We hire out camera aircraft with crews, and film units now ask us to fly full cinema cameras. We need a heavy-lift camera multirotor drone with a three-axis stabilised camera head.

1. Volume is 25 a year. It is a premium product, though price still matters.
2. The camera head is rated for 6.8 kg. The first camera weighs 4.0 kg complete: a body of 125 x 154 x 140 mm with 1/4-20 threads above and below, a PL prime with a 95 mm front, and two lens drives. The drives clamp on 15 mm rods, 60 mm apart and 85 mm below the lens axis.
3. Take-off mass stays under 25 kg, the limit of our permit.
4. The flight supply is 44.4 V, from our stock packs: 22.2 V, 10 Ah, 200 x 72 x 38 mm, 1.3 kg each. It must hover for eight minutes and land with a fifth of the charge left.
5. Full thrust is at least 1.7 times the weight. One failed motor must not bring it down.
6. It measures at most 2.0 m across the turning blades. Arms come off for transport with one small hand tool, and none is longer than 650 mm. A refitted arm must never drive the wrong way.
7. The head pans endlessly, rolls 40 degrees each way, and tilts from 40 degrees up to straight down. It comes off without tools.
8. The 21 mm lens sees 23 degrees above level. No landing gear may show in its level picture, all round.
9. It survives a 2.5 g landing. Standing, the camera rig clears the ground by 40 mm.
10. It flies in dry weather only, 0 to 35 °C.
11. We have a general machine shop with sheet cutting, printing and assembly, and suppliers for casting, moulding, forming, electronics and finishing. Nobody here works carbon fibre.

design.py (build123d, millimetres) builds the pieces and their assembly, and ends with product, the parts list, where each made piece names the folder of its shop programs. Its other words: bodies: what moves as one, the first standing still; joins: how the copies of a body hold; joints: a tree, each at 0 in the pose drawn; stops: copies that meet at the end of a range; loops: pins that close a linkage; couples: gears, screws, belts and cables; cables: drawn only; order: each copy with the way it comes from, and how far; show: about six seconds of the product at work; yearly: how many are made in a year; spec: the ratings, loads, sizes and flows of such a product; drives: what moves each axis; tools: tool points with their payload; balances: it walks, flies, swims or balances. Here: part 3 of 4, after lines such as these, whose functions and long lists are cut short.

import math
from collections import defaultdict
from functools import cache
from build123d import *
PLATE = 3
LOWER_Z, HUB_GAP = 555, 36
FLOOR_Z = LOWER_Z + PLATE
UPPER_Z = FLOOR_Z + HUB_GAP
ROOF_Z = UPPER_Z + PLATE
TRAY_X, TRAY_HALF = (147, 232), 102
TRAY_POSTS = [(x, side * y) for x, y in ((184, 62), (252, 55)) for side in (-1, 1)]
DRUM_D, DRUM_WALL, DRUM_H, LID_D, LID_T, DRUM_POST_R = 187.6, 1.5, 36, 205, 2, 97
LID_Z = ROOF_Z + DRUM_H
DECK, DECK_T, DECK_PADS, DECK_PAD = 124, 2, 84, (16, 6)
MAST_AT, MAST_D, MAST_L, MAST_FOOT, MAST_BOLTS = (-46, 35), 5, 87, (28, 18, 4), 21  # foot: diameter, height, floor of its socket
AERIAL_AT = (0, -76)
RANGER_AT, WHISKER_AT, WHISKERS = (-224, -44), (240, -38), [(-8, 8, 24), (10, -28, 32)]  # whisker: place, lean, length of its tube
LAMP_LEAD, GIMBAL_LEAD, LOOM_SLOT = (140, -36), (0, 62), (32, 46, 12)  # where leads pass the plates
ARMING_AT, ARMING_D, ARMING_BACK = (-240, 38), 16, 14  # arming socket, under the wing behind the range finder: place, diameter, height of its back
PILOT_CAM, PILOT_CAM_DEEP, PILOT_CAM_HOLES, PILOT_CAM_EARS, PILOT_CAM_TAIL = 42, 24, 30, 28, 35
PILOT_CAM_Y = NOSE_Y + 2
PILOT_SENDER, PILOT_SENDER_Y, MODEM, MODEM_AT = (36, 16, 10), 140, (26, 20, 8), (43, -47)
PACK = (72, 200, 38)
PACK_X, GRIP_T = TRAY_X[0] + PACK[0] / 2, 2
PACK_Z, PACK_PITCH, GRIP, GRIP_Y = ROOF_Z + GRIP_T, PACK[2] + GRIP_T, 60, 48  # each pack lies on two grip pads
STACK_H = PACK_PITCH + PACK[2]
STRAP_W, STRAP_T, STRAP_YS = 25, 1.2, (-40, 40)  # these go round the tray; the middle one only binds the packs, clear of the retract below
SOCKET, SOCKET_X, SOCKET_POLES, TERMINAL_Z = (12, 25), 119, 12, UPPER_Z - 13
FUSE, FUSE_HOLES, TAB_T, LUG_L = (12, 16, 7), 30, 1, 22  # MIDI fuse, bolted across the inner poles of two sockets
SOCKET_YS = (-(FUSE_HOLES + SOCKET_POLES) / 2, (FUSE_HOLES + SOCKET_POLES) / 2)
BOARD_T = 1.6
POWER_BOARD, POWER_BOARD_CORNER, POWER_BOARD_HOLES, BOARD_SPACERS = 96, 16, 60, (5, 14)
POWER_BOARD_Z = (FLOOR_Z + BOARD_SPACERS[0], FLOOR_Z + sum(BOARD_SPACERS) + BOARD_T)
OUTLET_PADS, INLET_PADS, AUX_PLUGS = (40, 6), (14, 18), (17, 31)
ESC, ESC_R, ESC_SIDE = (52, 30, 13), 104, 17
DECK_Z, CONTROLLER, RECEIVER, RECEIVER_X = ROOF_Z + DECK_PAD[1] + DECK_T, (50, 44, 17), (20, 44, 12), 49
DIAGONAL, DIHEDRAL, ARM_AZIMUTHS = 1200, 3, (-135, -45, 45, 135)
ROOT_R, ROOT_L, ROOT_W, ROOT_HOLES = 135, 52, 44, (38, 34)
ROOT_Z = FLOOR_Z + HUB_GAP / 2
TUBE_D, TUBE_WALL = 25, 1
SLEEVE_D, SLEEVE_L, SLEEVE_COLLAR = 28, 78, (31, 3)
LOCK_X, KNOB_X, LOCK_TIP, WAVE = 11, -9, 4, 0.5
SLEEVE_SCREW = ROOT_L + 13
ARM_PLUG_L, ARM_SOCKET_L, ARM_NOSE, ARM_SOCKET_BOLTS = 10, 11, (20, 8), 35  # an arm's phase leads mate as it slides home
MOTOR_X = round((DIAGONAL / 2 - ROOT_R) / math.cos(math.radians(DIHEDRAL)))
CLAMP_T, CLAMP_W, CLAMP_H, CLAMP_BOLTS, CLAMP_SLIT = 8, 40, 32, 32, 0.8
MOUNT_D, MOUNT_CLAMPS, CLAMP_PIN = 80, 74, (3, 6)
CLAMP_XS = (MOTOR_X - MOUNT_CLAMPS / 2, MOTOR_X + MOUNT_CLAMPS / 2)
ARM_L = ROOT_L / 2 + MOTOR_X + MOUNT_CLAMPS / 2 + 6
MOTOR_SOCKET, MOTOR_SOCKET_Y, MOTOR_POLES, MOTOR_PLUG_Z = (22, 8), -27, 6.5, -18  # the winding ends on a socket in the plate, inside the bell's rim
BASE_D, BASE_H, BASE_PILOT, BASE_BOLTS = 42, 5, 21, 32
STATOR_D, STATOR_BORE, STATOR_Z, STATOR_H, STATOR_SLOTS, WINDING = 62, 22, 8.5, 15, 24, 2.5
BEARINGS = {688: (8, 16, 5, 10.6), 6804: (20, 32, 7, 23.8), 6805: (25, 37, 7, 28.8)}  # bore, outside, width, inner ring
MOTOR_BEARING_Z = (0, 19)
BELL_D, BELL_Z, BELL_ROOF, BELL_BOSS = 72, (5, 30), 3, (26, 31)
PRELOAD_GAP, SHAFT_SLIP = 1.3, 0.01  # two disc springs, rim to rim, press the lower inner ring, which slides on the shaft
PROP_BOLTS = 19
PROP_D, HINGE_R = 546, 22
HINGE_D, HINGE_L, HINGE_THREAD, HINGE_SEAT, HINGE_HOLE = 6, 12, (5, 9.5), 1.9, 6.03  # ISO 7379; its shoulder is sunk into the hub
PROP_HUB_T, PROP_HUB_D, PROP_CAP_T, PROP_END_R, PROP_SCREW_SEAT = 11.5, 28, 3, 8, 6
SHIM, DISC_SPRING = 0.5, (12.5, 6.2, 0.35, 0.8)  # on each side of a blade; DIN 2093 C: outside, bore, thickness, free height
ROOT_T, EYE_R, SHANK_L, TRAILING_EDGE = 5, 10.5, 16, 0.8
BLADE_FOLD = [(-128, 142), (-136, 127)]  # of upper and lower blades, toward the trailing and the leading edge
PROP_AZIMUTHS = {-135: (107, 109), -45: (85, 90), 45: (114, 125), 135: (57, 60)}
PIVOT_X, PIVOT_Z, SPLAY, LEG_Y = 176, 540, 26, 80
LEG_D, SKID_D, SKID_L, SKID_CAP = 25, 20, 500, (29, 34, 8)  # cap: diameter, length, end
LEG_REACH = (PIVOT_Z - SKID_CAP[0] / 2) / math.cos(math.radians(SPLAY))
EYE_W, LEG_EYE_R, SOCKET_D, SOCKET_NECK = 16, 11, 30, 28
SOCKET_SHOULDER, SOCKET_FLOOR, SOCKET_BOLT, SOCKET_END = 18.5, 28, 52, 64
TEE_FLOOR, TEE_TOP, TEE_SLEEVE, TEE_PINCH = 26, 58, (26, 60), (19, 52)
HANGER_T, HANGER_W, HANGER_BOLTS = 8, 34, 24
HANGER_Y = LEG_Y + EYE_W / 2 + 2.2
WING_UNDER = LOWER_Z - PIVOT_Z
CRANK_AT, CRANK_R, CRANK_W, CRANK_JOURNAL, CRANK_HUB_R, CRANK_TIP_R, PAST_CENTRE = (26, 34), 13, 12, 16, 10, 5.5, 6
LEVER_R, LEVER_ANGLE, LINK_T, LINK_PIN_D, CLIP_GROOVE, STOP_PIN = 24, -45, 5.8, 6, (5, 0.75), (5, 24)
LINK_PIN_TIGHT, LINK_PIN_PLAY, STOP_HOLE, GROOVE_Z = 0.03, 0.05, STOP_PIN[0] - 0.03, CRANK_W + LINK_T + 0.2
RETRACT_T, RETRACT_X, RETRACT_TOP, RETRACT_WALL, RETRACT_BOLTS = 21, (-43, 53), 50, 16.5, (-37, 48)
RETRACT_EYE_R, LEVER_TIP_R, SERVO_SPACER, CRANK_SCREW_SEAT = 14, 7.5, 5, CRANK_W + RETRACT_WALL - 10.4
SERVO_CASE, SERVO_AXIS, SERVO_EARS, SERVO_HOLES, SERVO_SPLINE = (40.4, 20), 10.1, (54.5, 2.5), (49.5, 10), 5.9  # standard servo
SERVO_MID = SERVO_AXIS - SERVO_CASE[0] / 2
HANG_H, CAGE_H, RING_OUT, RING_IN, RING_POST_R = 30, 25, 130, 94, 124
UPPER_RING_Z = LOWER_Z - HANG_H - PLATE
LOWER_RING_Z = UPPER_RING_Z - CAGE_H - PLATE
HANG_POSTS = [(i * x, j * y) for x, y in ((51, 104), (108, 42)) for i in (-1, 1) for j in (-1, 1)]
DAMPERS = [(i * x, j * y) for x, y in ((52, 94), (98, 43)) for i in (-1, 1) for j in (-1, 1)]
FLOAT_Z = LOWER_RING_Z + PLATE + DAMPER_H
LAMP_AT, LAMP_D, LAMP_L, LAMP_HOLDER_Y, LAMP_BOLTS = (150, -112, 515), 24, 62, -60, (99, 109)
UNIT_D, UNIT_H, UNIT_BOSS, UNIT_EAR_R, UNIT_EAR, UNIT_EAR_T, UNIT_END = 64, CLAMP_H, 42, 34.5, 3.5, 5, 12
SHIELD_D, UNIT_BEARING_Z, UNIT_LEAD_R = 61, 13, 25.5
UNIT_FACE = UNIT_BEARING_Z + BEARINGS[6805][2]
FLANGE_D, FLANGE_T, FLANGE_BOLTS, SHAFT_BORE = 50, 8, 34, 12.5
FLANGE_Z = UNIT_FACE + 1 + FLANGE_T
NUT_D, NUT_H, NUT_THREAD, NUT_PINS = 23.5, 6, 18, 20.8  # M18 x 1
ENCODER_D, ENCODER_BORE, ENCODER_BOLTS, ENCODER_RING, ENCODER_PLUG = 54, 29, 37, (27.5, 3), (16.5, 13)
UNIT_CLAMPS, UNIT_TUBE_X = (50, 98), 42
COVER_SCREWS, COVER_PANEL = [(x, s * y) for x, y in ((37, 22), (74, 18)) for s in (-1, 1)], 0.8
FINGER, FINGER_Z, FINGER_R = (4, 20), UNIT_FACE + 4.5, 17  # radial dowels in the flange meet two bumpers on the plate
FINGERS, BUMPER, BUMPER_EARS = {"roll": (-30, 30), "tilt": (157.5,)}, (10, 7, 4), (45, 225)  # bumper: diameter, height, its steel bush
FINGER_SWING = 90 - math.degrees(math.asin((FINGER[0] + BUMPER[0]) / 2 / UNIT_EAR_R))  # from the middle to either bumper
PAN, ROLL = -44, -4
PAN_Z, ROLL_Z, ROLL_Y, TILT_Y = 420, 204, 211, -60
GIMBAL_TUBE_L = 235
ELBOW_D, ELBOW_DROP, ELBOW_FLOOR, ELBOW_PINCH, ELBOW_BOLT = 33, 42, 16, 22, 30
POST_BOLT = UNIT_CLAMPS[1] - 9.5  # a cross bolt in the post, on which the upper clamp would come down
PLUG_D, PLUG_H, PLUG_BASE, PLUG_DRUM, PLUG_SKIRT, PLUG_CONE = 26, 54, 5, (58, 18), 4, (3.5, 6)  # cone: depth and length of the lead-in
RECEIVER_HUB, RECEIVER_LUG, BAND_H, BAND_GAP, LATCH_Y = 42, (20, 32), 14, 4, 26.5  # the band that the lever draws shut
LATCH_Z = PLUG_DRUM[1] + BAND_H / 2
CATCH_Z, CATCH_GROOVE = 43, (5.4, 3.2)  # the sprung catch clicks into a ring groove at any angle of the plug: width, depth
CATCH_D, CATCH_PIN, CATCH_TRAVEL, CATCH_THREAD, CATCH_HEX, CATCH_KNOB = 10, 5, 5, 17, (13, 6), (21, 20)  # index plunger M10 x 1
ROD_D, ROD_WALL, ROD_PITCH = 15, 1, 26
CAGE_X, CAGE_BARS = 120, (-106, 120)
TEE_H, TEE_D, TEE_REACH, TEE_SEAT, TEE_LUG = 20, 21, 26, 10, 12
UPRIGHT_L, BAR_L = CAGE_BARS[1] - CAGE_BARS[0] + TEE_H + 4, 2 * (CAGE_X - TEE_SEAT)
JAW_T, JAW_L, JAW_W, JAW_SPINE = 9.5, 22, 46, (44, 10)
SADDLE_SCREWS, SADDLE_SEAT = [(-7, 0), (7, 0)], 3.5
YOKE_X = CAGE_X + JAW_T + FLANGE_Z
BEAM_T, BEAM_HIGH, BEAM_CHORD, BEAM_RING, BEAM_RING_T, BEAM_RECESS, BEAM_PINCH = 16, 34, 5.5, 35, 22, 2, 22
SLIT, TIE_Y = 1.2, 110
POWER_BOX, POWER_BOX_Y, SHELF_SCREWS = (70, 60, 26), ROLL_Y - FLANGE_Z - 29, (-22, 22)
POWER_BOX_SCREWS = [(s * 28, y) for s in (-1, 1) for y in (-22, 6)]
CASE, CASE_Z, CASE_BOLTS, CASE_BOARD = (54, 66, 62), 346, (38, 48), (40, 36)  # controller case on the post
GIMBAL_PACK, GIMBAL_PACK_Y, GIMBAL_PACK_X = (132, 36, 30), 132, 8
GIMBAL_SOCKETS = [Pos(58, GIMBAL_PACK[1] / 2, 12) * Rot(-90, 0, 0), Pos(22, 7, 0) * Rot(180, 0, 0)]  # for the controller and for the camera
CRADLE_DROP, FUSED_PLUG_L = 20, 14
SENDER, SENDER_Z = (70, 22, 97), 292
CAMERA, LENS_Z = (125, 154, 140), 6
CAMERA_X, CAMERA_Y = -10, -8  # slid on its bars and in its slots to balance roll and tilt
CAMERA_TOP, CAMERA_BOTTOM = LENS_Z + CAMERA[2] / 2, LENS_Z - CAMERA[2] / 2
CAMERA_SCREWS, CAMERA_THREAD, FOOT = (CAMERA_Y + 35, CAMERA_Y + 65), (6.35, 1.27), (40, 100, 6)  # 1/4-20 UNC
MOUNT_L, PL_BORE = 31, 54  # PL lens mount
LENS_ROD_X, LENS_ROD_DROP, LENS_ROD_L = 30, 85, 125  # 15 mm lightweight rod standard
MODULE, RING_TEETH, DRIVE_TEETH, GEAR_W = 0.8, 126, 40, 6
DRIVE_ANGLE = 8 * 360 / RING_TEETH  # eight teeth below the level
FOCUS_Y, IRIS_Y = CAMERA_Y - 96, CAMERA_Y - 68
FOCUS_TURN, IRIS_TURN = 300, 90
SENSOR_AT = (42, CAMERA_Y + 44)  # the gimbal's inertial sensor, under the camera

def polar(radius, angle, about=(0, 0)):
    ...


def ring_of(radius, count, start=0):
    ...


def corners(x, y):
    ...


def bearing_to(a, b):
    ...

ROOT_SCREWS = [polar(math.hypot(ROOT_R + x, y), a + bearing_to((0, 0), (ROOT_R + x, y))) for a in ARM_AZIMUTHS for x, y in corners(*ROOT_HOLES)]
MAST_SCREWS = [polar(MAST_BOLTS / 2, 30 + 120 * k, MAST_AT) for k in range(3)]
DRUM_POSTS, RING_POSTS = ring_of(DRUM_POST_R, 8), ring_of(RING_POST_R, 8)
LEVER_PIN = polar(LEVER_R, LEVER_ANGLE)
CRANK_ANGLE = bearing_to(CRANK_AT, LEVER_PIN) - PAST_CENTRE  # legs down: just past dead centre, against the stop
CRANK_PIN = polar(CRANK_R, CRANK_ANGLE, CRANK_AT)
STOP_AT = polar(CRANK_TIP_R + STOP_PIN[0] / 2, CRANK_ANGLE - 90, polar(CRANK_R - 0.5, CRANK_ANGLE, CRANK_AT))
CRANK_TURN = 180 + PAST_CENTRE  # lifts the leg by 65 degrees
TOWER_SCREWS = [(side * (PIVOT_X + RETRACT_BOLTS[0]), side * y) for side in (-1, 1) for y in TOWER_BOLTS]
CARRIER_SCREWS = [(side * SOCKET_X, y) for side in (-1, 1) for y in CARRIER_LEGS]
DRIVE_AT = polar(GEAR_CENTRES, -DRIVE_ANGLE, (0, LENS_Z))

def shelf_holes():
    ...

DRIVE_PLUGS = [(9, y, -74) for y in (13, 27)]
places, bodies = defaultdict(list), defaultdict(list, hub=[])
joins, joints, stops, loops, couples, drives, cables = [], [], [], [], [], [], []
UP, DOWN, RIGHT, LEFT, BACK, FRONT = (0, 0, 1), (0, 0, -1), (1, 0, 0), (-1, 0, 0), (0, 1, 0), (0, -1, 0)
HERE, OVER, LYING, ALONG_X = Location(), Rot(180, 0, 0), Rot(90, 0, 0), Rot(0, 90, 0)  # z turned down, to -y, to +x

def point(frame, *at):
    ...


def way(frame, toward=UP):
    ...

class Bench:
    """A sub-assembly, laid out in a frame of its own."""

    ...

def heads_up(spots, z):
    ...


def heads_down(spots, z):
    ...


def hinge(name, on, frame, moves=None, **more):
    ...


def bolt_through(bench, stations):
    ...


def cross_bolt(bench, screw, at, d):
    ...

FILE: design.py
def flight_motor(name, frame):
    motor = Bench(f"{name} motor", frame)
    base = motor.put("Motor base")
    inner = motor.bearing(688, Pos(0, 0, MOTOR_BEARING_Z[1]), UP, base, name)
    stator, ring = motor.unit([("Motor stator", None), ("Magnet ring", name)], Pos(0, 0, STATOR_Z), UP, 25)
    motor.put("Bell spacer", Pos(0, 0, MOTOR_BEARING_Z[1] + BEARINGS[688][2]), travel=10, body=name)
    bell = motor.put("Motor bell", travel=30, body=name, glue=ring)
    motor.put("Motor shaft", travel=40, body=name, press=[bell, inner])  # a hollow anvil backs the inner ring through the empty lower seat
    motor.bearing(688, Pos(0, 0, MOTOR_BEARING_Z[0]), DOWN, base, name)  # slides over the shaft and is pressed by its outer ring, the base held by its flange
    for turn in (HERE, OVER):
        motor.put("Preload washer", Pos(0, 0, -PRELOAD_GAP / 2) * turn, DOWN, 10, name)
    motor.put("Washer M5", OVER * Pos(0, 0, PRELOAD_GAP), DOWN, 10, name)
    motor.put("Button screw M5x8", OVER * Pos(0, 0, PRELOAD_GAP + 1), DOWN, 15, name)  # set with thread lock; it carries no torque, which goes from the bell through four screws to the hub
    plate = motor.put("Motor plate", Pos(0, 0, -PLATE), DOWN, 10)
    motor.put("Motor socket", Pos(0, MOTOR_SOCKET_Y, 0), DOWN, 10, glue=plate)
    motor.several("Screw M4x8", heads_down(ring_of(BASE_BOLTS / 2, 4, 45), -PLATE), travel=15)
    joins.append([stator, base, "glue"])
    hinge(name, "hub", frame)
    drives.append({"joint": name, "by": [stator, ring], "rated": 1.6, "peak": 2.5, "speed": 5800 * 6})
    return motor


def propeller(bench, name, frame, hand, inverted):
    """Is built and balanced on the bench, and goes on with four screws while the packs are unplugged. A lower propeller has its blades turned over, so that it too lifts."""
    prop, seat = Bench(f"{name} propeller", frame * Pos(0, 0, BELL_BOSS[1]), name), PROP_HUB_T
    hub = prop.put("Propeller hub")
    pins = [Rot(0, 0, turn) * Pos(HINGE_R, 0, seat) for turn in (0, 180)]
    prop.several("Friction shim", pins, travel=10)
    blades = []
    for letter, pin in zip("ab", pins):
        root = pin * Pos(0, 0, SHIM + ROOT_T / 2) * (OVER if inverted else HERE)
        blades.append((f"{name} blade {letter}", root, prop.put("Left blade" if hand > 0 else "Right blade", root, travel=25, body=f"{name} blade {letter}")))
    shims = prop.several("Friction shim", [pin * Pos(0, 0, SHIM + ROOT_T) for pin in pins], travel=10)
    cap = prop.put("Propeller cap", Pos(0, 0, seat + ROOT_T + 2 * SHIM), travel=15)
    between = (ROOT_T + 2 * SHIM + PROP_CAP_T + HINGE_L - HINGE_SEAT) / 2  # two springs, rim to rim, are pressed from 1.6 to 1.1: 135 N
    for turn in (OVER, HERE):
        prop.several("Disc spring", [pin * Pos(0, 0, between) * turn for pin in pins], UP, 10)
    prop.several("Blade pivot", [pin * Pos(0, 0, -HINGE_SEAT) for pin in pins], travel=26)
    bench.take(prop, way(prop.frame), 15)
    bench.several("Screw M3x10", [prop.frame * at for at in heads_up(ring_of(PROP_BOLTS / 2, 4, 45), PROP_SCREW_SEAT)], travel=28, body=name)
    for (joint, root, blade), shim in zip(blades, shims):
        hinge(joint, name, prop.frame * root * (HERE if hand > 0 else OVER), range=list(BLADE_FOLD[inverted]), holds_by=[shim, blade])
        stops.extend({"joint": joint, "at": end, "between": [blade, met]} for end, met in zip(BLADE_FOLD[inverted], (cap, hub) if inverted else (hub, cap)))


def arm_frame(azimuth):
    return Rot(0, 0, azimuth) * Pos(ROOT_R, 0, ROOT_Z) * Rot(0, -DIHEDRAL, 0)


def motor_frame(azimuth, level):
    return arm_frame(azimuth) * Pos(MOTOR_X, 0, 0) * (OVER if level else HERE) * Pos(0, 0, CLAMP_H / 2 + PLATE)


def rotor_name(azimuth, level):
    return f"{'front' if azimuth < 0 else 'rear'} {'left' if abs(azimuth) > 90 else 'right'} {'lower' if level else 'upper'} rotor"


def parked(azimuth, level):
    """How a rotor is turned on its motor."""
    return Rot(0, 0, (PROP_AZIMUTHS[azimuth][level] - azimuth) * (-1 if level else 1))


def coded(piece, azimuth):
    """Opposite arms have the same hand, and the same coding of plug and socket."""
    return piece + " B" * (ARM_AZIMUTHS.index(azimuth) % 2)


def build_root(azimuth):
    root, seat = Bench(f"root at {azimuth}"), arm_frame(azimuth) * Pos(-ROOT_L / 2, 0, 0) * Rot(0, -90, 0)
    root.put("Root block", Rot(0, 0, azimuth) * Pos(ROOT_R, 0, ROOT_Z))
    root.several(coded("Arm socket", azimuth), [seat], travel=10)
    root.several("Screw M3x8", [seat * at for at in heads_up(ring_of(ARM_SOCKET_BOLTS / 2, 2, 90), 3)], travel=12)
    return root


def build_arm(azimuth):
    arm = Bench(f"arm at {azimuth}", arm_frame(azimuth))
    root = Pos(-ROOT_L / 2, 0, 0) * Rot(0, 90, 0) * Rot(0, 0, 180)
    tube = arm.put("Arm tube", root)
    arm.put("Arm sleeve", root, LEFT, SLEEVE_L + 5, glue=tube)
    for turn in (90, -90):
        arm.several("Button screw M3x6", [root * Pos(0, 0, SLEEVE_SCREW) * Rot(turn, 0, 0) * Pos(0, 0, SLEEVE_D / 2 - 0.025)], travel=10)
    arm.put(coded("Arm plug", azimuth), root, LEFT, ARM_PLUG_L + 5, glue=tube, press=f"{coded('Arm socket', azimuth)}-{ARM_AZIMUTHS.index(azimuth) // 2 + 1}")
    for x in CLAMP_XS:
        clamp = arm.put("Motor clamp", Pos(x, 0, 0), RIGHT, MOUNT_CLAMPS + 20, clamp=tube)
        arm.put("Clamp pin", Pos(x, 0, CLAMP_H / 2 - CLAMP_PIN[1]), travel=10, press=clamp)
    arm.put("Mouth bush", root * Pos(0, 0, ARM_L), RIGHT, 12, press=tube)
    for level, side in enumerate((UP, DOWN)):
        arm.take(flight_motor(rotor_name(azimuth, level), motor_frame(azimuth, level)), side, 30)
        places["Motor bell"][-1] *= parked(azimuth, level)
        plug_at = arm.frame.inverse() * motor_frame(azimuth, level) * Pos(0, MOTOR_SOCKET_Y, 0)
        arm.put("Motor plug", plug_at, way(plug_at, DOWN), 8, press=f"Motor socket-{len(places['Motor socket'])}")
    bolt_through(arm, CLAMP_XS)
    return arm


def retract_frame(side):
    return Rot(0, 0, 90 - 90 * side) * Pos(PIVOT_X, 0, PIVOT_Z)


def side_name(side):
    return "right" if side > 0 else "left"


def build_retract(side):
    crank_body = f"{side_name(side)} crank"
    retract = Bench(f"{side_name(side)} retract", retract_frame(side) * LYING)
    base = retract.put("Retract base")
    retract.several("Retract bush", [HERE, Pos(*CRANK_AT)], travel=14, press=base)
    stop = retract.put("Stop pin", Pos(*STOP_AT, CRANK_W - STOP_PIN[1]), travel=20, press=base)
    servo, turned = Pos(*CRANK_AT, -RETRACT_T - SERVO_SPACER - SERVO_EARS[1]), Rot(0, 0, CRANK_ANGLE)
    ears = [(SERVO_MID + x, y) for x, y in corners(*SERVO_HOLES)]
    retract.several("Servo spacer", [servo * at for at in heads_up(ears, SERVO_EARS[1])], DOWN, 10)
    case, output = retract.step([retract.copy("Servo case", servo), retract.copy("Servo output", servo * turned, crank_body)], DOWN, 20)
    retract.several("Screw M4x16", [servo * at for at in heads_down(ears, 0)], travel=20)
    arm = Bench(crank_body, retract.frame, crank_body)
    crank = arm.put("Crank", Pos(*CRANK_AT, 1) * turned)
    arm.put("Link pin", Pos(*CRANK_PIN, 1), travel=12, press=crank)
    retract.take(arm, UP, 25)
    retract.put("Screw M3x12", Pos(*CRANK_AT, 1 + CRANK_W - CRANK_SCREW_SEAT), travel=34, body=crank_body)
    hinge(crank_body, "hub", retract.frame * Pos(*CRANK_AT), range=[0, CRANK_TURN])
    stops.append({"joint": crank_body, "at": 0, "between": [crank, stop]})
    drives.append({"joint": crank_body, "by": [case, output], "rated": 1.1, "peak": 3.2, "speed": 40})  # as the controller slows it: 5 s a stroke
    return retract


def hang_leg(bench, side):
    name = f"{side_name(side)} leg"
    splayed = retract_frame(side) * Rot(0, -SPLAY, 0)
    leg, ends = Bench(name, splayed, name), (HERE, Rot(0, 0, 180))
    foot = Pos(0, 0, -LEG_REACH)
    skid = leg.put("Skid", foot * LYING * Pos(0, 0, -SKID_L / 2))
    for end in ends:
        strut, outward = end * Pos(0, -LEG_Y, 0), way(end, FRONT)
        tee = leg.put("Skid tee", strut * foot, outward, SKID_L / 2, glue=skid)
        leg.put("Front skid cap" if outward[1] * side < 0 else "Rear skid cap", end * foot * LYING * Pos(0, 0, SKID_L / 2), outward, 40, press=skid)
        tube = leg.put("Leg tube", strut * foot * Pos(0, 0, TEE_FLOOR), clamp=tee)
        pinch = strut * foot * Pos(0, -TEE_PINCH[0], TEE_PINCH[1]) * ALONG_X
        leg.several("Screw M3x20", [pinch * Pos(0, 0, 7)])
        leg.several("Lock nut M3", [pinch * OVER * Pos(0, 0, 7)], travel=12)
        leg.put("Leg socket", Pos(strut.position), glue=tube)
        cross_bolt(leg, "Screw M3x35", strut * Pos(0, 0, -SOCKET_BOLT) * LYING, SOCKET_D)
    bench.take(leg, way(splayed, DOWN), 40)

    under = Bench(name, splayed, name)
    under.steps = bench.steps
    arm = Bench(f"{name} lever", splayed * LYING * Pos(0, 0, 1), name)
    lever = arm.put("Leg lever")
    arm.put("Link pin", Pos(*polar(LEVER_R, LEVER_ANGLE - SPLAY)), travel=12, press=lever)
    under.take(arm, FRONT, 25)
    under.put("Cross shaft", LYING * Rot(0, 0, 90), FRONT, 2 * (LEG_Y + EYE_W))
    under.several("Set screw", [Pos(-LEG_EYE_R, y, 0) * Rot(0, -90, 0) for y in (-LEG_Y, LEG_Y, -1 - CRANK_W / 2)], travel=10)
    under.frame, under.body = retract_frame(side), "hub"
    for end in ends:
        hanger = Bench(f"{name} hanger {len(places['Leg hanger'])}", under.frame * end * Pos(0, -HANGER_Y, 0) * LYING)
        hanger.put("Pivot bush", OVER, DOWN, 15, press=hanger.put("Leg hanger"))
        under.take(hanger, way(end, FRONT), 20)
    under.several("Screw M3x8", heads_up(corners(HANGER_BOLTS, 2 * HANGER_Y + HANGER_T), WING_UNDER + PLATE), travel=12)
    under.frame, link = retract_frame(side) * LYING, f"{side_name(side)} link"
    under.put("Link", Pos(*CRANK_PIN, 1.1 + CRANK_W) * Rot(0, 0, bearing_to(CRANK_PIN, LEVER_PIN)), travel=9, body=link)
    for pin, body, side_way, turn in ((CRANK_PIN, f"{side_name(side)} crank", BACK, -90), (LEVER_PIN, name, FRONT, 90)):
        under.put("E clip", Pos(*pin, 1 + GROOVE_Z) * Rot(0, 0, turn), side_way, 10, body)
    hinge(name, "hub", under.frame)
    hinge(link, f"{side_name(side)} crank", under.frame * Pos(*CRANK_PIN, 1 + CRANK_W + LINK_T / 2))
    loops.append({"between": [link, name], "at": point(under.frame, *LEVER_PIN, 1 + CRANK_W + LINK_T / 2), "axis": way(under.frame)})


def gimbal_unit(name, frame, body, output, tube, turn=0, motor=True):
    """A direct drive between two plates, which also clamp its tube."""
    unit, turned, half = Bench(f"{name} unit", frame, body), Rot(0, 0, turn), UNIT_H / 2
    housing = unit.put("Finned housing" if name in ("pan", "roll") else "Plain housing")
    big = unit.bearing(6805, Pos(0, 0, UNIT_BEARING_Z), UP, housing, output)
    unit.put("Gimbal plate", Pos(0, 0, half), travel=10)
    padded = [polar(UNIT_EAR_R, ear) for ear in BUMPER_EARS if name in FINGERS]
    unit.several("Screw M3x8", heads_up([ear for ear in ring_of(UNIT_EAR_R, 4, 45) if ear not in padded], half + PLATE), travel=12)
    if padded:
        unit.several("Stop bumper", heads_up(padded, half + PLATE), travel=10)
        unit.several("Screw M3x12", heads_up(padded, half + PLATE + BUMPER[2]), travel=18)
    shaft = unit.put("Gimbal shaft", turned, body=output, press=big)
    for angle in FINGERS.get(name, ()):
        unit.several("Stop finger", [turned * Rot(0, 0, angle) * Pos(FINGER_R, 0, FINGER_Z) * ALONG_X], travel=12, body=output, press=shaft)
    if motor:
        stator, rotor = unit.unit([("Gimbal stator", None), ("Gimbal rotor", output)], HERE, DOWN, 45)
        joins.extend([[stator, housing, "glue"], [rotor, shaft, "glue"]])
        drives.append({"joint": name, "by": [stator, rotor], "rated": 0.8, "peak": 2.3, "speed": 100 if name == "roll" else 150})
    shield = unit.put("End shield", OVER, DOWN, 20)
    joins.append([unit.bearing(6804, OVER * Pos(0, 0, UNIT_BEARING_Z), DOWN, shield, output), shaft, "press"])
    nut = unit.put("Preload nut", OVER * Pos(0, 0, UNIT_FACE), DOWN, 12, output)
    held = unit.put(tube, Pos(UNIT_TUBE_X, 0, 0) * ALONG_X, DOWN, 40)
    for x in UNIT_CLAMPS:
        unit.put("Tube clamp", Pos(x, 0, 0), RIGHT, GIMBAL_TUBE_L, clamp=held)
    for x in UNIT_CLAMPS:
        unit.put("Tube clamp", Pos(x, 0, 0) * OVER, DOWN, 30, clamp=held)
    plate = unit.put("Gimbal plate", Pos(0, 0, -half - PLATE), DOWN, 15)
    unit.several("Screw M3x8", heads_down(ring_of(UNIT_EAR_R, 4, 45), -half - PLATE), travel=12)
    bolt_through(unit, UNIT_CLAMPS)
    if motor:
        unit.put("Lead bush", Pos(UNIT_LEAD_R, 0, -half - PLATE) * OVER, DOWN, 10, press=plate)
        unit.put("Encoder board", OVER * Pos(0, 0, UNIT_FACE), DOWN, 12)
        unit.several("Screw M2x6", heads_down(ring_of(ENCODER_BOLTS / 2, 2, 90), -UNIT_FACE - BOARD_T), travel=10)
        unit.put("Encoder magnet", OVER * Pos(0, 0, UNIT_FACE + NUT_H - ENCODER_RING[1]), DOWN, 10, output, glue=nut)
    if name == "pan":
        case, stub = unit.unit([("Slip ring case", output), ("Slip ring rotor", None)], Pos(0, 0, -UNIT_FACE - NUT_H), DOWN, 25)
        joins.append([case, shaft, "glue"])
    cover = unit.put("Encoder cover", OVER * Pos(0, 0, half + PLATE), DOWN, 15)
    unit.several("Button screw M3x6", heads_down(COVER_SCREWS, -half - 2 * PLATE), travel=10)
    if name == "pan":
        joins.append([stub, cover, "glue"])
    return unit, held


PAN_FRAME = Rot(0, 0, PAN)
ROLL_FRAME = PAN_FRAME * Pos(0, 0, ROLL_Z) * Rot(0, ROLL, 0)
TILT_FRAME = ROLL_FRAME * Pos(0, TILT_Y, 0)
RIG_FRAME = TILT_FRAME * Pos(CAMERA_X, 0, 0)
PAN_UNIT = PAN_FRAME * Pos(0, 0, PAN_Z) * Rot(0, 0, 90)
ROLL_UNIT = PAN_FRAME * Plane((0, ROLL_Y, ROLL_Z), x_dir=UP, z_dir=FRONT).location
TILT_UNITS = {side: TILT_FRAME * Plane((side * YOKE_X, 0, 0), x_dir=BACK, z_dir=(-side, 0, 0)).location for side in (1, -1)}
DRIVE_FRAMES = {"focus": Pos(DRIVE_AT[0], FOCUS_Y, DRIVE_AT[1]), "iris": Pos(-DRIVE_AT[0], IRIS_Y, DRIVE_AT[1]) * Rot(0, 0, 180)}

def build_camera():
    rig, lens_at = Bench("camera rig", RIG_FRAME, "tilt"), Pos(0, CAMERA_Y - MOUNT_L, LENS_Z) * LYING
    camera, screws = rig.put("Camera"), [(0, y) for y in CAMERA_SCREWS]
    rig.put("Camera hanger", Pos(0, 0, CAMERA_TOP), travel=20)
    rig.several("Camera screw", heads_up(screws, CAMERA_TOP + FOOT[2]), travel=16)
    base = rig.put("Camera base", Pos(0, 0, CAMERA_BOTTOM) * Rot(0, 180, 0), DOWN, 20)
    rig.several("Camera screw", heads_down(screws, CAMERA_BOTTOM - FOOT[2]), travel=16)
    saddles = []
    for z, turn in zip(CAGE_BARS, (HERE, OVER)):
        at = Pos(0, 0, z) * turn
        saddles.append(rig.put("Rod saddle", at, way(at, DOWN), 20))
        rig.several("Screw M3x12", [at * screw for screw in heads_down(SADDLE_SCREWS, SADDLE_SEAT)], travel=20)
    rig.put("Inertial sensor", Pos(*SENSOR_AT, CAMERA_BOTTOM) * OVER, DOWN, 20, glue=camera)
    barrel, _, *rings = rig.unit([("Lens barrel", None), ("Lens glass", None), ("Focus ring", "focus"), ("Iris ring", "iris")], lens_at, FRONT, 30)
    joins.append([barrel, camera, "clamp"])  # by the PL mount's lock ring, which is drawn as part of the camera
    for (which, at), ring, side, turn in zip(DRIVE_FRAMES.items(), rings, (1, -1), (FOCUS_TURN, IRIS_TURN)):
        rod = rig.put("Lens rod", Pos(side * LENS_ROD_X, 8, LENS_Z - LENS_ROD_DROP) * LYING, FRONT, 30, glue=base)
        gear_at = at * LYING * Rot(0, 0, 180 - DRIVE_ANGLE - 180 / DRIVE_TEETH)
        case, gear = rig.step([rig.copy("Lens drive case", at), rig.copy("Lens drive gear", gear_at, f"{which} gear")], FRONT, 100)
        joins.append([case, rod, "clamp"])
        for end in (0, LENS_ROD_L):
            rig.plug("Rod plug", rod, end)
        for spot, boot in zip(DRIVE_PLUGS, ("Red boot", "Red boot" if side < 0 else "Grey boot")):
            plug, _ = rig.unit([("Lens plug", None), (boot, None)], at * Pos(*spot), DOWN, 15)
            joins.append([plug, case, "press"])
        reach = turn * RING_TEETH / DRIVE_TEETH / 2
        hinge(f"{which} gear", "tilt", RIG_FRAME * Pos(at.position) * LYING, range=[-reach, reach])
        hinge(which, "tilt", RIG_FRAME * lens_at)
        couples.append({"follows": which, "drive": f"{which} gear", "ratio": -DRIVE_TEETH / RING_TEETH, "between": [ring, gear]})
        drives.append({"joint": f"{which} gear", "by": [case, gear], "rated": 0.25, "peak": 0.5, "speed": 3 * 360})
    return rig, saddles


def build_cage():
    cage, sides, uprights, tubes = Bench("cage", TILT_FRAME, "tilt"), {}, {}, []
    for side, name in ((1, "tilt"), (-1, "idler")):
        unit, tube = gimbal_unit(name, TILT_UNITS[side], "roll", "tilt", "Gimbal tube", motor=side > 0)
        unit.frame, unit.body = TILT_FRAME * Plane((side * CAGE_X, 0, 0), x_dir=UP, z_dir=(-side, 0, 0)).location, "tilt"
        jaws = [unit.put("Rod jaw", OVER, travel=20)]
        for y in (-1, 1):
            uprights[side, y] = unit.put("Cage upright", Pos(CAGE_BARS[0] - TEE_H / 2 - 2, side * y * ROD_PITCH / 2, 0) * ALONG_X, travel=20)
        jaws.append(unit.put("Rod jaw", travel=20))
        unit.several("Screw M4x25", heads_up(ring_of(FLANGE_BOLTS / 2, 2), JAW_T))
        joins.extend([jaw, uprights[side, y], "clamp"] for jaw in jaws for y in (-1, 1))
        sides[side] = unit
        tubes.append(tube)

    def cross_bars(z, side):
        bars, pinches = [], []
        for y in (-1, 1):
            bar = Bench(f"cross bar {len(places['Cage bar']) + 1}", TILT_FRAME * Pos(0, y * ROD_PITCH / 2, z), "tilt")
            bars.append(bar.put("Cage bar", Pos(-BAR_L / 2, 0, 0) * ALONG_X))
            for end in (1, -1):
                tee = Plane((end * CAGE_X, 0, 0), x_dir=(end, 0, 0), z_dir=(0, 0, -end * y)).location
                bar.put("Cage tee", tee, (end, 0, 0), 25, glue=bars[-1], clamp=uprights[end, y])
                pinches.append(Pos(0, y * ROD_PITCH / 2, z) * tee * Pos(TEE_LUG, -6, 0) * LYING)
            cage.take(bar, side, 40)
        return bars, pinches

    cage.take(sides[1])
    low, pinches = cross_bars(CAGE_BARS[0], DOWN)
    cage.take(sides[-1], UP, 40)
    rig, saddles = build_camera()
    cage.take(rig, UP, 280)
    jaw_screws = [polar(FLANGE_BOLTS / 2, turn, (CAMERA_X, 0)) for turn in (0, 180)]
    cage.put("Rod jaw", Pos(CAMERA_X, 0, CAGE_BARS[0]) * OVER, DOWN, 20, clamp=low)
    cage.several("Screw M4x16", heads_down(jaw_screws, CAGE_BARS[0] - JAW_T))
    high, more = cross_bars(CAGE_BARS[1], UP)
    joins.extend([saddle, bar, "clamp"] for saddle, bars in zip(saddles, (low, high)) for bar in bars)
    cage.put("Rod jaw", Pos(CAMERA_X, 0, CAGE_BARS[1]), travel=20, clamp=high)
    cage.several("Screw M4x16", heads_up(jaw_screws, CAGE_BARS[1] + JAW_T))
    for k in (0, 2):
        cage.several("Screw M3x12", pinches[k:k + 2] + more[k:k + 2], travel=15)
    for upright in uprights.values():
        for end in (0, UPRIGHT_L):
            cage.plug("Rod plug", upright, end)
    return cage, tubes


def build_gimbal():
    gimbal, tube = gimbal_unit("pan", PAN_UNIT, "pan", "hub", "Gimbal tube", -PAN)
    gimbal.frame = PAN_FRAME
    plug = gimbal.put("Release plug", Pos(0, 0, PAN_Z + FLANGE_Z) * Rot(0, 0, -PAN), travel=20, body="hub")
    gimbal.put("Release rings", Pos(0, 0, PAN_Z + FLANGE_Z + PLUG_H), travel=12, body="hub", glue=plug)
    gimbal.several("Screw M4x12", [Rot(0, 0, -PAN) * at for at in heads_up(ring_of(FLANGE_BOLTS / 2, 4), PAN_Z + FLANGE_Z + PLUG_BASE)], travel=55, body="hub")
    cradle_at = Pos(0, GIMBAL_PACK_Y, PAN_Z)
    cradle = gimbal.put("Pack cradle", cradle_at, BACK, 180, clamp=tube)
    pinch = cradle_at * Pos(0, 0, 19) * ALONG_X
    gimbal.several("Screw M3x20", [pinch * Pos(0, 0, 7)])
    gimbal.several("Lock nut M3", [pinch * OVER * Pos(0, 0, 7)], travel=12)
    elbow = gimbal.put("Elbow", Pos(0, ROLL_Y, PAN_Z), BACK, 100, clamp=tube)
    gimbal.plug("Tube plug", tube, GIMBAL_TUBE_L)
    gimbal.several("Clamp lever", [Pos(0, ROLL_Y, PAN_Z + ELBOW_PINCH) * ALONG_X * Pos(0, 0, 9)])
    roll_unit, post = gimbal_unit("roll", ROLL_UNIT, "pan", "roll", "Gimbal post", BUMPER_EARS[0] + 90 - ROLL)
    cross_bolt(roll_unit, "Screw M3x30", Pos(POST_BOLT, 0, 0) * LYING, TUBE_D)
    gimbal.take(roll_unit, DOWN, 40)
    cross_bolt(gimbal, "Screw M3x35", Pos(0, ROLL_Y, PAN_Z - ELBOW_BOLT) * ALONG_X, TUBE_D + 5)
    joins.append([post, elbow, "glue"])
    case_at = Pos(0, ROLL_Y, CASE_Z)
    front = Bench("controller", PAN_FRAME * case_at * Rot(0, 0, 180), "pan")
    shell = front.put("Controller front shell", clamp=post)
    front.put("Gimbal controller", Pos(0, CASE[1] / 2 - 2, 0) * LYING, FRONT, 40, glue=shell)
    gimbal.take(front, FRONT, 30)
    shell = gimbal.put("Controller rear shell", case_at, BACK, 40, clamp=post)
    gimbal.several("Tapping screw", [case_at * Pos(x, 3, z) * Rot(-90, 0, 0) for x, z in corners(*CASE_BOLTS)], travel=45)
    gimbal.put("Video sender", Pos(0, ROLL_Y + CASE[1] / 2, SENDER_Z) * Rot(-90, 0, 0) * Rot(0, 0, 90), BACK, 20, glue=shell)
    pack_at = Pos(GIMBAL_PACK_X, GIMBAL_PACK_Y, PAN_Z - CRADLE_DROP - GIMBAL_PACK[2])
    pack = gimbal.put("Gimbal pack", pack_at, DOWN, 30)
    for x in (-42, 42):
        gimbal.strap("Gimbal strap", pack_at * Pos(x, 0, (GIMBAL_PACK[2] + 3) / 2) * Rot(0, 0, 90), pack, cradle)
    for socket in GIMBAL_SOCKETS:
        gimbal.several("Fused plug", [pack_at * socket], travel=8, press=pack)

    gimbal.frame, gimbal.body = ROLL_FRAME, "roll"
    beam_at = Pos(0, ROLL_Y - FLANGE_Z + BEAM_RECESS, 0) * LYING
    beam = gimbal.put("Roll beam", beam_at, FRONT, 20)
    gimbal.several("Screw M4x20", [beam_at * at for at in heads_up(ring_of(FLANGE_BOLTS / 2, 4, 45), BEAM_T)])
    shelf_at = Pos(0, POWER_BOX_Y, BEAM_HIGH)
    gimbal.put("Box shelf", shelf_at, travel=20)
    gimbal.several("Sunk screw M3x10", [shelf_at * at for at in heads_up(shelf_holes(), PLATE)], travel=14)
    gimbal.put("Camera power box", shelf_at * Pos(0, 0, PLATE), travel=20)
    gimbal.several("Button screw M3x8", [shelf_at * at for at in heads_down(POWER_BOX_SCREWS, 0)], travel=12)
    cage, tubes = build_cage()
    gimbal.take(cage, FRONT, 80)
    for tube in tubes:
        joins.append([beam, tube, "clamp"])
        gimbal.plug("Tube plug", tube, GIMBAL_TUBE_L)
    gimbal.strap("Cable tie", Pos(YOKE_X, TIE_Y, 0) * LYING, tubes[0])
    gimbal.several("Clamp lever", [beam_at * Pos(s * (YOKE_X + BEAM_PINCH), -9, BEAM_RING_T / 2) * LYING for s in (-1, 1)], body="roll")
    raised = {f"{side_name(side)} crank": CRANK_TURN for side in (-1, 1)}
    hinge("pan", "hub", PAN_UNIT, after=raised)
    sway, dip = FINGER_SWING - FINGERS["roll"][1], FINGERS["tilt"][0] - BUMPER_EARS[0] - 90
    ends = {"roll": [round(ROLL + s * sway, 1) for s in (-1, 1)], "tilt": [round(dip + s * FINGER_SWING, 1) for s in (-1, 1)]}
    hinge("roll", "pan", ROLL_UNIT, range=ends["roll"])  # from stop to stop; the controller keeps roll within 45 each way, and tilt within 45 up and 90 down
    hinge("tilt", "roll", TILT_FRAME * ALONG_X, range=ends["tilt"])
    for joint, end, finger, bumper in (("roll", 0, 1, 1), ("roll", 1, 2, 2), ("tilt", 0, 3, 4), ("tilt", 1, 3, 3)):
        stops.append({"joint": joint, "at": ends[joint][end], "between": [f"Stop finger-{finger}", f"Stop bumper-{bumper}"]})
    return gimbal


def esc_frame(azimuth, level):
    """Each speed controller lies in the bay beside its arm's root; its leads leave at -x."""
    return Rot(0, 0, azimuth + (45 if level else -45)) * Pos(ESC_R, ESC_SIDE * (-1 if level else 1), FLOOR_Z)


def build_roof():
    roof = Bench("roof")
    plate = roof.put("Upper plate", Pos(0, 0, UPPER_Z))
    roof.several("Drum post", heads_up(DRUM_POSTS, ROOF_Z), travel=10)
    roof.several("Button screw M3x8", heads_down(DRUM_POSTS, UPPER_Z), travel=12)
    roof.put("Drum wall", Pos(0, 0, ROOF_Z), travel=45, glue=plate)
    pads = roof.several("Deck pad", heads_up(corners(DECK_PADS, DECK_PADS), ROOF_Z), travel=45, glue=plate)
    top = DECK_Z
    deck = roof.put("Avionics deck", Pos(0, 0, top - DECK_T), travel=45, glue=pads)
    roof.put("Flight controller", Pos(0, 0, top), travel=45, glue=deck)
    roof.several("Radio receiver", heads_up(ring_of(RECEIVER_X, 2), top), travel=45, glue=deck)
    roof.several("Regulator 5 V", heads_up([(-22, 50), (22, 50)], top), travel=45, glue=deck)
    roof.put("Regulator 7.4 V", Pos(0, -50, top), travel=45, glue=deck)
    roof.put("Telemetry modem", Pos(*MODEM_AT, top), travel=45, glue=deck)
    return roof


def build_inlet(side):
    """One side's two sockets, with the fuse as their series link and the mains' lugs on their outer poles."""
    inlet = Bench(f"{side_name(side)} inlet", Rot(0, 0, 90 - 90 * side) * Pos(SOCKET_X, 0, 0))
    carrier = inlet.put("Socket carrier", Pos(0, 0, FLOOR_Z))
    sockets = inlet.several("Power socket", heads_up([(0, y) for y in SOCKET_YS], TERMINAL_Z), travel=20, glue=carrier)
    inner, outer = ring_of(FUSE_HOLES / 2, 2, 90), ring_of(FUSE_HOLES / 2 + SOCKET_POLES, 2, 90)
    inlet.put("Main fuse", Pos(0, 0, TERMINAL_Z), DOWN, 15)
    inlet.several("Ring lug", heads_up(outer, TERMINAL_Z), DOWN, 15)
    inlet.several("Button screw M5x8", heads_down(inner + outer, TERMINAL_Z - TAB_T), travel=12)
    return inlet, sockets


def hang_pilot_camera(bench):
    eye = Bench("pilot camera", Pos(0, PILOT_CAM_Y, UPPER_Z - PILOT_CAM / 2))
    eye.put("Pilot camera mount")
    eye.steps.append({"put": [eye.copy("Pilot camera", Pos(0, 2.5, 0) * LYING)], "path": [[0, 17, 0], [0, 0, -45]]})
    eye.several("Screw M2x6", [LYING * at for at in heads_up(corners(PILOT_CAM_HOLES, PILOT_CAM_HOLES), 0)], travel=10)
    bench.take(eye, FRONT, 50)
    bench.several("Tapping screw", heads_up([(s * PILOT_CAM_EARS / 2, PILOT_CAM_Y + PILOT_CAM_TAIL) for s in (-1, 1)], ROOF_Z), travel=12)


def build_lid():
    lid = Bench("lid", Pos(0, 0, LID_Z))
    lid.put("Drum lid")
    foot = lid.put("Mast foot", Pos(*MAST_AT, LID_T), travel=10)
    lid.put("Aerial", Pos(*AERIAL_AT, LID_T), travel=10)
    lid.several("Button screw M3x6", heads_down([*MAST_SCREWS, AERIAL_AT], 0), travel=10)
    mast_at = Pos(*MAST_AT, LID_T + MAST_FOOT[2])
    mast = lid.put("Mast", mast_at, travel=20, glue=foot)
    lid.put("Satellite puck", mast_at * Pos(0, 0, MAST_L - 8), travel=15, glue=mast)
    return lid


def hang_isolator(bench):
    upper = Bench("upper isolator ring")
    upper.put("Upper isolator ring", Pos(0, 0, UPPER_RING_Z))
    for side in (-1, 1):
        holder = upper.put("Lamp holder", Pos(side * LAMP_AT[0], LAMP_HOLDER_Y, LAMP_AT[2]) * Rot(0, 0, 90 - 90 * side), travel=30)
        upper.several("Tapping screw", heads_down([(side * x, LAMP_HOLDER_Y) for x in LAMP_BOLTS], UPPER_RING_Z), travel=12)
        lamp, _ = upper.unit([("Lamp", None), ("Lamp lens", None)], Pos(side * LAMP_AT[0], *LAMP_AT[1:]) * LYING, FRONT, 30)
        joins.append([lamp, holder, "glue"])
    upper.several("Ring post", heads_down(RING_POSTS, UPPER_RING_Z), travel=10)
    upper.several("Button screw M3x8", heads_up(RING_POSTS, UPPER_RING_Z + PLATE), travel=12)
    bench.take(upper, DOWN, 60)
    bench.several("Button screw M3x8", heads_down(HANG_POSTS, UPPER_RING_Z), travel=12)
    lower = Bench("lower isolator ring")
    lower.put("Lower isolator ring", Pos(0, 0, LOWER_RING_Z))
    lower.several("Damper", heads_up(DAMPERS, LOWER_RING_Z + PLATE), travel=10)
    lower.several("Button screw M3x6", heads_down(DAMPERS, LOWER_RING_Z), travel=10)
    lower.put("Floating plate", Pos(0, 0, FLOAT_Z), travel=12)  # should the rubber tear, it is still captive between the two rings
    lower.several("Button screw M3x8", heads_up(DAMPERS, FLOAT_Z + PLATE + 1), travel=12)
    socket = lower.put("Release socket", Pos(0, 0, PAN_Z + FLANGE_Z), DOWN, 30)
    lower.put("Release pins", Pos(0, 0, PAN_Z + FLANGE_Z + PLUG_H), travel=30, glue=socket)
    lower.several("Screw M4x12", heads_up(ring_of(FLANGE_BOLTS / 2, 4, 45), FLOAT_Z + PLATE + 1), travel=15)
    lower.several("Latch lever", [Pos(RECEIVER_LUG[0] / 2, LATCH_Y, PAN_Z + FLANGE_Z + LATCH_Z) * ALONG_X], travel=24)
    bench.take(lower, DOWN, 60)
    bench.several("Button screw M3x8", heads_down(RING_POSTS, LOWER_RING_Z), travel=12)


def load_tray(bench, side):
    tray = Bench("tray", Rot(0, 0, 90 - 90 * side))
    tray.steps = bench.steps
    plate = tray.put("Battery tray", Pos(0, 0, UPPER_Z), travel=20)
    tray.several("Sunk screw M3x10", heads_up(TRAY_POSTS, ROOF_Z), travel=12)
    packs = []
    for z in (PACK_Z, PACK_Z + PACK_PITCH):
        tray.several("Grip pad", heads_up([(PACK_X, s * GRIP_Y) for s in (-1, 1)], z - GRIP_T), travel=20, glue=packs[0] if packs else plate)
        packs.append(tray.put("Flight pack", Pos(PACK_X, 0, z)))
    tray.strap("Pack band", Pos(PACK_X, 0, PACK_Z + STACK_H / 2), *packs)
    for y in STRAP_YS:
        tray.strap("Pack strap", Pos(PACK_X, y, (UPPER_Z + PACK_Z + STACK_H) / 2), plate, *packs)
    tray.frame = HERE
    for k, pack in enumerate(packs):
        face = Pos(side * PACK_X, -PACK[1] / 2, PACK_Z + k * PACK_PITCH + PACK[2] / 2) * LYING * Rot(0, 0, 90 - 90 * side)
        alarm, _ = tray.step([tray.copy("Voltage alarm", face * Pos(17, 0, 0)), tray.copy("Balance plug", face * Pos(35, 0, 0))], FRONT, 20)
        joins.append([alarm, pack, "glue"])
        tray.put("Charge tag", face * Pos(-18, 0, 0), FRONT, 20, glue=pack)


def build_aircraft():
    craft = Bench("aircraft")
    floor = craft.put("Lower plate", Pos(0, 0, LOWER_Z))
    craft.several("Hanging post", heads_down(HANG_POSTS, LOWER_Z), travel=10)
    craft.several("Button screw M3x8", heads_up(HANG_POSTS, FLOOR_Z), travel=12)
    tray_posts = [(side * x, y) for side in (-1, 1) for x, y in TRAY_POSTS]
    craft.several("Tray post", heads_up(tray_posts, FLOOR_Z), travel=45)
    craft.several("Button screw M3x8", heads_down(tray_posts, LOWER_Z), travel=12)
    for azimuth in ARM_AZIMUTHS:
        craft.take(build_root(azimuth), UP, 40)
    craft.several("Screw M3x8", heads_down(ROOT_SCREWS, LOWER_Z), travel=12)
    stack = corners(POWER_BOARD_HOLES, POWER_BOARD_HOLES)
    craft.several("Screw M3x30", heads_down(stack, LOWER_Z), travel=35)
    for spacer, high, z in zip(("Short board spacer", "Long board spacer"), BOARD_SPACERS, POWER_BOARD_Z):
        craft.several(spacer, heads_up(stack, z - high), travel=40)
        craft.put("Power board", Pos(0, 0, z), travel=40)
    craft.several("Lock nut M3", heads_up(stack, POWER_BOARD_Z[1] + BOARD_T), travel=12)
    craft.several("Speed controller", [esc_frame(a, level) for a in ARM_AZIMUTHS for level in (0, 1)], travel=45, glue=floor)
    sockets = []
    for side in (-1, 1):
        inlet, pair = build_inlet(side)
        craft.take(inlet, UP, 45)
        sockets += pair
    craft.several("Tapping screw", heads_down(CARRIER_SCREWS, LOWER_Z), travel=12)
    craft.put("Pilot video sender", Pos(0, PILOT_SENDER_Y, FLOOR_Z), travel=45, glue=floor)
    arming = craft.put("Arming socket", Pos(*ARMING_AT, LOWER_Z), DOWN, 20, glue=floor)
    craft.put("Range finder", Pos(*RANGER_AT, LOWER_Z), DOWN, 10)
    craft.put("Button screw M3x8", Pos(*RANGER_AT, FLOOR_Z), travel=12)
    craft.put("Whisker holder", Pos(*WHISKER_AT, LOWER_Z), DOWN, 10)
    craft.put("Tapping screw", Pos(*WHISKER_AT, FLOOR_Z), travel=12)
    for side in (-1, 1):
        craft.take(build_retract(side), UP, 60)
        craft.several("Screw M4x10", [retract_frame(side) * at for at in heads_down([(x, RETRACT_T / 2) for x in RETRACT_BOLTS], WING_UNDER)], travel=15)
        hang_leg(craft, side)
    craft.take(build_roof(), UP, 60)
    craft.several("Screw M3x8", heads_up(ROOT_SCREWS, ROOF_Z), travel=12)
    craft.several("Screw M4x10", heads_up(TOWER_SCREWS, ROOF_Z), travel=15)
    craft.take(build_lid(), UP, 20)
    craft.several("Button screw M3x6", heads_up(DRUM_POSTS, LID_Z + LID_T), travel=70)
    hang_isolator(craft)
    for azimuth in ARM_AZIMUTHS:
        frame = arm_frame(azimuth)
        craft.take(build_arm(azimuth), way(frame, RIGHT), ROOT_L + 10)
        flank = Rot(90 if azimuth in (-45, 135) else -90, 0, 0)  # the knobs face fore and aft
        craft.several("Wave washer M5", [frame * Pos(LOCK_X, 0, 0) * flank * Pos(0, 0, ROOT_W / 2)], travel=8)
        craft.several("Lock screw", [frame * Pos(LOCK_X, 0, 0) * flank * Pos(0, 0, ROOT_W / 2 + WAVE)], travel=15)
        craft.several("Clamp knob", [frame * Pos(KNOB_X, 0, 0) * flank * Pos(0, 0, SLEEVE_D / 2 - 0.025)], travel=12)
    hang_pilot_camera(craft)
    craft.take(build_gimbal(), DOWN, 60)
    joins.append(["Release socket-1", "Release plug-1", "clamp"])
    catch_at = Pos(0, RECEIVER_LUG[1], PAN_Z + FLANGE_Z + CATCH_Z) * Rot(-90, 0, 0)
    catch = [craft.copy("Catch body", catch_at), craft.copy("Catch pin", catch_at, "catch")]
    craft.steps.append({"put": catch, "path": [[0, 25, 0], [0, 0, -25], [0, RING_OUT, 0]]})
    joints.append({"name": "catch", "type": "slide", "on": "hub", "moves": "catch", "at": point(catch_at, 0, 0, 0), "axis": way(catch_at), "range": [0, CATCH_TRAVEL], "holds_by": catch})
    for side in (-1, 1):
        load_tray(craft, side)
    for k, azimuth in enumerate(ARM_AZIMUTHS):
        for level in (0, 1):
            propeller(craft, rotor_name(azimuth, level), motor_frame(azimuth, level) * parked(azimuth, level), (-1) ** (k + level), level)
    for socket, at in zip(sockets, list(places["Power socket"])):
        craft.put("Power plug", at * Pos(0, 0, ROOF_Z - TERMINAL_Z), travel=15, press=socket)
    craft.put("Arming plug", Pos(*ARMING_AT, LOWER_Z), DOWN, 15, press=arming)  # always the last to go in
    return craft.steps


order = build_aircraft()


# ---------------------------------------------------------------- cables
# Supply rails
#   44.4 V, 75 A in the hover, 360 A for seconds: two 6S packs in series on each side, with a 125 A fuse between them; both sides in
#     parallel. Each pack has a voltage alarm, 8 AWG leads and a keyed 150 A anti-spark plug, the only hard disconnect; from each side a
#     pair of 10 AWG mains runs to each power board. Each speed controller has a 60 A fuse of its own there, which opens before the main ones.
#     Mains and branches are soldered to the boards before these are stacked; all of it stands on the lower plate, and the upper plate
#     lifts off once the small plugs in the drum are pulled.
#   5 V, 2 x 5 A: two regulators on the upper board's 3 A outlets (0.34 mm2), into the flight controller's two power inputs (0.5 mm2).
#   7.4 V, 12 A: a third regulator, into the flight controller's servo rail (1 mm2), for the two retracts and the two lamps, 10.8 A at most.
#   22.2 V, 12 A, 24 A for a second: the gimbal's own pack, through a plug with a slow 10 A fuse and 1 mm2 each to the gimbal controller
#     and to the camera power box.
#   14.4 V, 8 A: the camera power box, to the camera (1 mm2), its lens drives and the video sender.
# Motors and sensors
#   8 flight motors (45 A peak, sensorless, no brake): three 14 AWG phase leads each, from an 80 A speed controller through the arm's coded
#     plug to a plug under the motor plate. The controller has a 14 AWG pair from the upper board (upper motors) or the lower board (lower
#     motors), and a signal lead from the flight controller, which cuts the motors when disarmed or on the transmitter's stop switch.
#     All eight signals first run out and back through the arming plug, which bridges its poles in pairs: sixteen cores in one sheath.
#   2 retract servos (5 A stalled, with potentiometer; 3 x 0.5 mm2) and 2 lamps (0.4 A): one lead each from the servo rail.
#   2 radio receivers (the right one has the whisker aerials), telemetry modem (with the blade aerial), satellite puck, range finder and the
#     boards' voltage sense: one lead each to an input of the flight controller. The range finder is read for take-off and landing only,
#     with the legs down and pan parked, when the gimbal is clear of its beam.
# Pilot camera: through the flight controller's overlay to the pilot's video sender.
#   Pan, roll and tilt motors (2 A, 6 A peak, no brake): 3 x 0.34 mm2 each from the gimbal controller's 16 A drivers; their encoder boards
#     and the inertial sensor: a four-core lead each. Commands come from the flight controller through the release contacts and the slip ring.
#   Focus and iris drives (with encoders): a four-core bus from the camera to each, and a link between the two.
# Only the packs' leads, the mains, the branches and the phase leads are drawn core by core; every other lead is one sheath with all its cores, and its small plugs are left out

PACK_LEAD, MAIN, BRANCH = 6.3, 5, 3.4  # diameters of 8, 10 and 14 AWG
FEED, SERVO_LEAD, MOTOR_LEAD, CORE, THIN = 4.4, 3.6, 3.2, 2.2, 1.5  # sheaths of 2 x 1 mm2, 3 x 0.5 mm2, 3 x 0.34 mm2 or 16 x 0.05 mm2, video and balance leads, signals
RED, DARK, GREY = "#f0481e rubber", "black rubber", "grey rubber"
LOOM_Z, BOARD_TOPS = UPPER_Z - 2.5, [z + BOARD_T for z in POWER_BOARD_Z]
IN_TUBE = [(-1.8, 1.8), (-1.8, -1.8), (-5, 0)]  # how one motor's three leads lie in the arm


def run(body, frame, *corners):
    return [(body, (frame * Pos(*corner)).position) for corner in corners]


def in_hub(*corners):
    return run("hub", HERE, *corners)


def lead(d, finish, route, ease=3.4):
    """A cable along a route of corners, each rounded to ease x d where there is room."""
    spots = [spot for _, spot in route]
    ways = [(b - a).normalized() for a, b in zip(spots, spots[1:])]
    cuts = [0, *(ease * d * math.tan(math.radians(a.get_angle(b)) / 2) for a, b in zip(ways, ways[1:])), 0]
    room = [min(1, (b - a).length / max(p + q, 1e-9)) for a, b, p, q in zip(spots, spots[1:], cuts, cuts[1:])]
    through = [(*route[0], ways[0])]
    for k, (body, spot) in enumerate(route[1:-1], 1):
        cut = cuts[k] * min(room[k - 1:k + 1])
        through += [(body, spot - ways[k - 1] * cut, ways[k - 1]), (body, spot + ways[k] * cut, ways[k])]
    through.append((*route[-1], ways[-1]))
    through = [a for a, b in zip(through, through[1:]) if (a[1] - b[1]).length > 0.4] + through[-1:]
    cables.append({"d": d, "finish": finish, "through": [[body, [round(v, 2) for v in spot], [round(v, 4) for v in heading]] for body, spot, heading in through]})


def down_the_slot(x, side, out=-3):
    """From the flight controller's front or back, through deck and upper plate."""
    y, z = side * (LOOM_SLOT[0] + out), DECK_Z + 6
    return in_hub((x, side * CONTROLLER[1] / 2, z), (x, y, z), (x, y, LOOM_Z), (x, side * (47 + out), LOOM_Z))


def wire_packs(side):
    poles = [y + s * SOCKET_POLES / 2 for y in SOCKET_YS for s in (-1, 1)]
    hand = lambda *corners: in_hub(*[(side * x, y, z) for x, y, z in corners])
    front, plug_top, barrel, z = -PACK[1] / 2, ROOF_Z + 18, SOCKET_X - LUG_L, TERMINAL_Z - 3
    middles = [PACK_Z + k * PACK_PITCH + PACK[2] / 2 for k in (0, 1)]
    for k, y in enumerate(poles):
        level, crest = middles[k // 2] + (11 if k % 2 else -11), plug_top + 19 + (PACK_LEAD + 0.2) * k
        lead(PACK_LEAD, RED if k % 2 else DARK, hand((TRAY_X[0] + 10, front, level), (TRAY_X[0] + 10, front - 20, level), (SOCKET_X - 1, front - 20, (level + crest) / 2 - 3),
                                                     (SOCKET_X, front + 20, crest), (SOCKET_X, y, crest), (SOCKET_X, y, plug_top)))
    for level in middles:  # balance leads
        end = PACK_X + 63
        lead(CORE, RED, hand((end, front - 3.5, level), (end + 8, front - 3.5, level), (end + 8, front + 12, level - 6), (PACK_X + PACK[0] / 2, front + 12, level - 6)))
    for finish, pole, s in ((DARK, poles[0], -1), (RED, poles[3], 1)):
        pad, (low, high), apart = s * INLET_PADS[1], (top + MAIN / 2 for top in BOARD_TOPS), s * MAIN / 2
        lead(MAIN, finish, hand((barrel, pole + apart, z), (86, pole + apart, z), (56, pad, UPPER_Z - 5), (40, pad, UPPER_Z - 5), (24, pad, high), (INLET_PADS[0], pad, high)))
        lead(MAIN, finish, hand((barrel, pole - apart, z), (80, pole - apart, z), (58, 1.15 * pad, 574), (42, 1.1 * pad, 574), (26, pad, low), (INLET_PADS[0], pad, low)))


def wire_motor(azimuth, level):
    s, esc, motor = 1 if level else -1, esc_frame(azimuth, level), motor_frame(azimuth, level)
    plan, bay, end = Rot(0, 0, azimuth), Rot(0, 0, azimuth + 45 * s), -ESC[0] / 2
    axis, low, root = -CLAMP_H / 2 - PLATE, MOTOR_PLUG_Z - 12.5, -MOTOR_X - ROOT_L / 2
    for k in range(3):
        across, y = -s * (4 + 3.6 * k), -BRANCH * (k + 0.5)
        lead(BRANCH, "dark grey rubber", run("hub", esc, (end, across, 4.5), (end - 8.6 + 1.3 * k, across, 4.5)) + run("hub", plan, (64 + 3.5 * k, -s * y, ROOT_Z - 3))
             + run("hub", motor, (root - ARM_SOCKET_L - 8, y, axis), (root - ARM_SOCKET_L, y, axis)))
        (y, z), x, beside, loop = IN_TUBE[k], MOTOR_POLES * (k - 1), MOTOR_SOCKET_Y + 3.6 * (k - 1), (63, 59, 55)[k]
        lead(BRANCH, "dark grey rubber", run("hub", motor, (root + ARM_PLUG_L, y, axis + z), (loop, y, axis + z), (loop, beside, low), (x, beside, low), (x, MOTOR_SOCKET_Y, MOTOR_PLUG_Z)))
        lead(BRANCH, "dark grey rubber", run("hub", motor, (x, MOTOR_SOCKET_Y, 1), (x, MOTOR_SOCKET_Y, STATOR_Z - WINDING)))
    z = BOARD_TOPS[1 - level] + BRANCH / 2
    for pole, finish in ((1, RED), (-1, DARK)):
        across, pad = 7 * s + 4 * pole, pole * OUTLET_PADS[1]
        lead(BRANCH, finish, run("hub", esc, (end, across, 4.5), (end - 6.5, across, 4.5)) + run("hub", bay, (54, pad, z), (OUTLET_PADS[0], pad, z)))
    top = (esc * Pos(end + 5, 0, ESC[2])).position
    side, beside = math.copysign(1, top.Y), abs(top.X) > abs(top.Y)
    x = math.copysign(8 if beside else 4, top.X)
    lead(THIN, DARK, down_the_slot(x, side) + in_hub(*([(0.7 * top.X, side * 47, LOOM_Z - 4)] if beside else []), (top.X, top.Y, LOOM_Z - 7), tuple(top)))
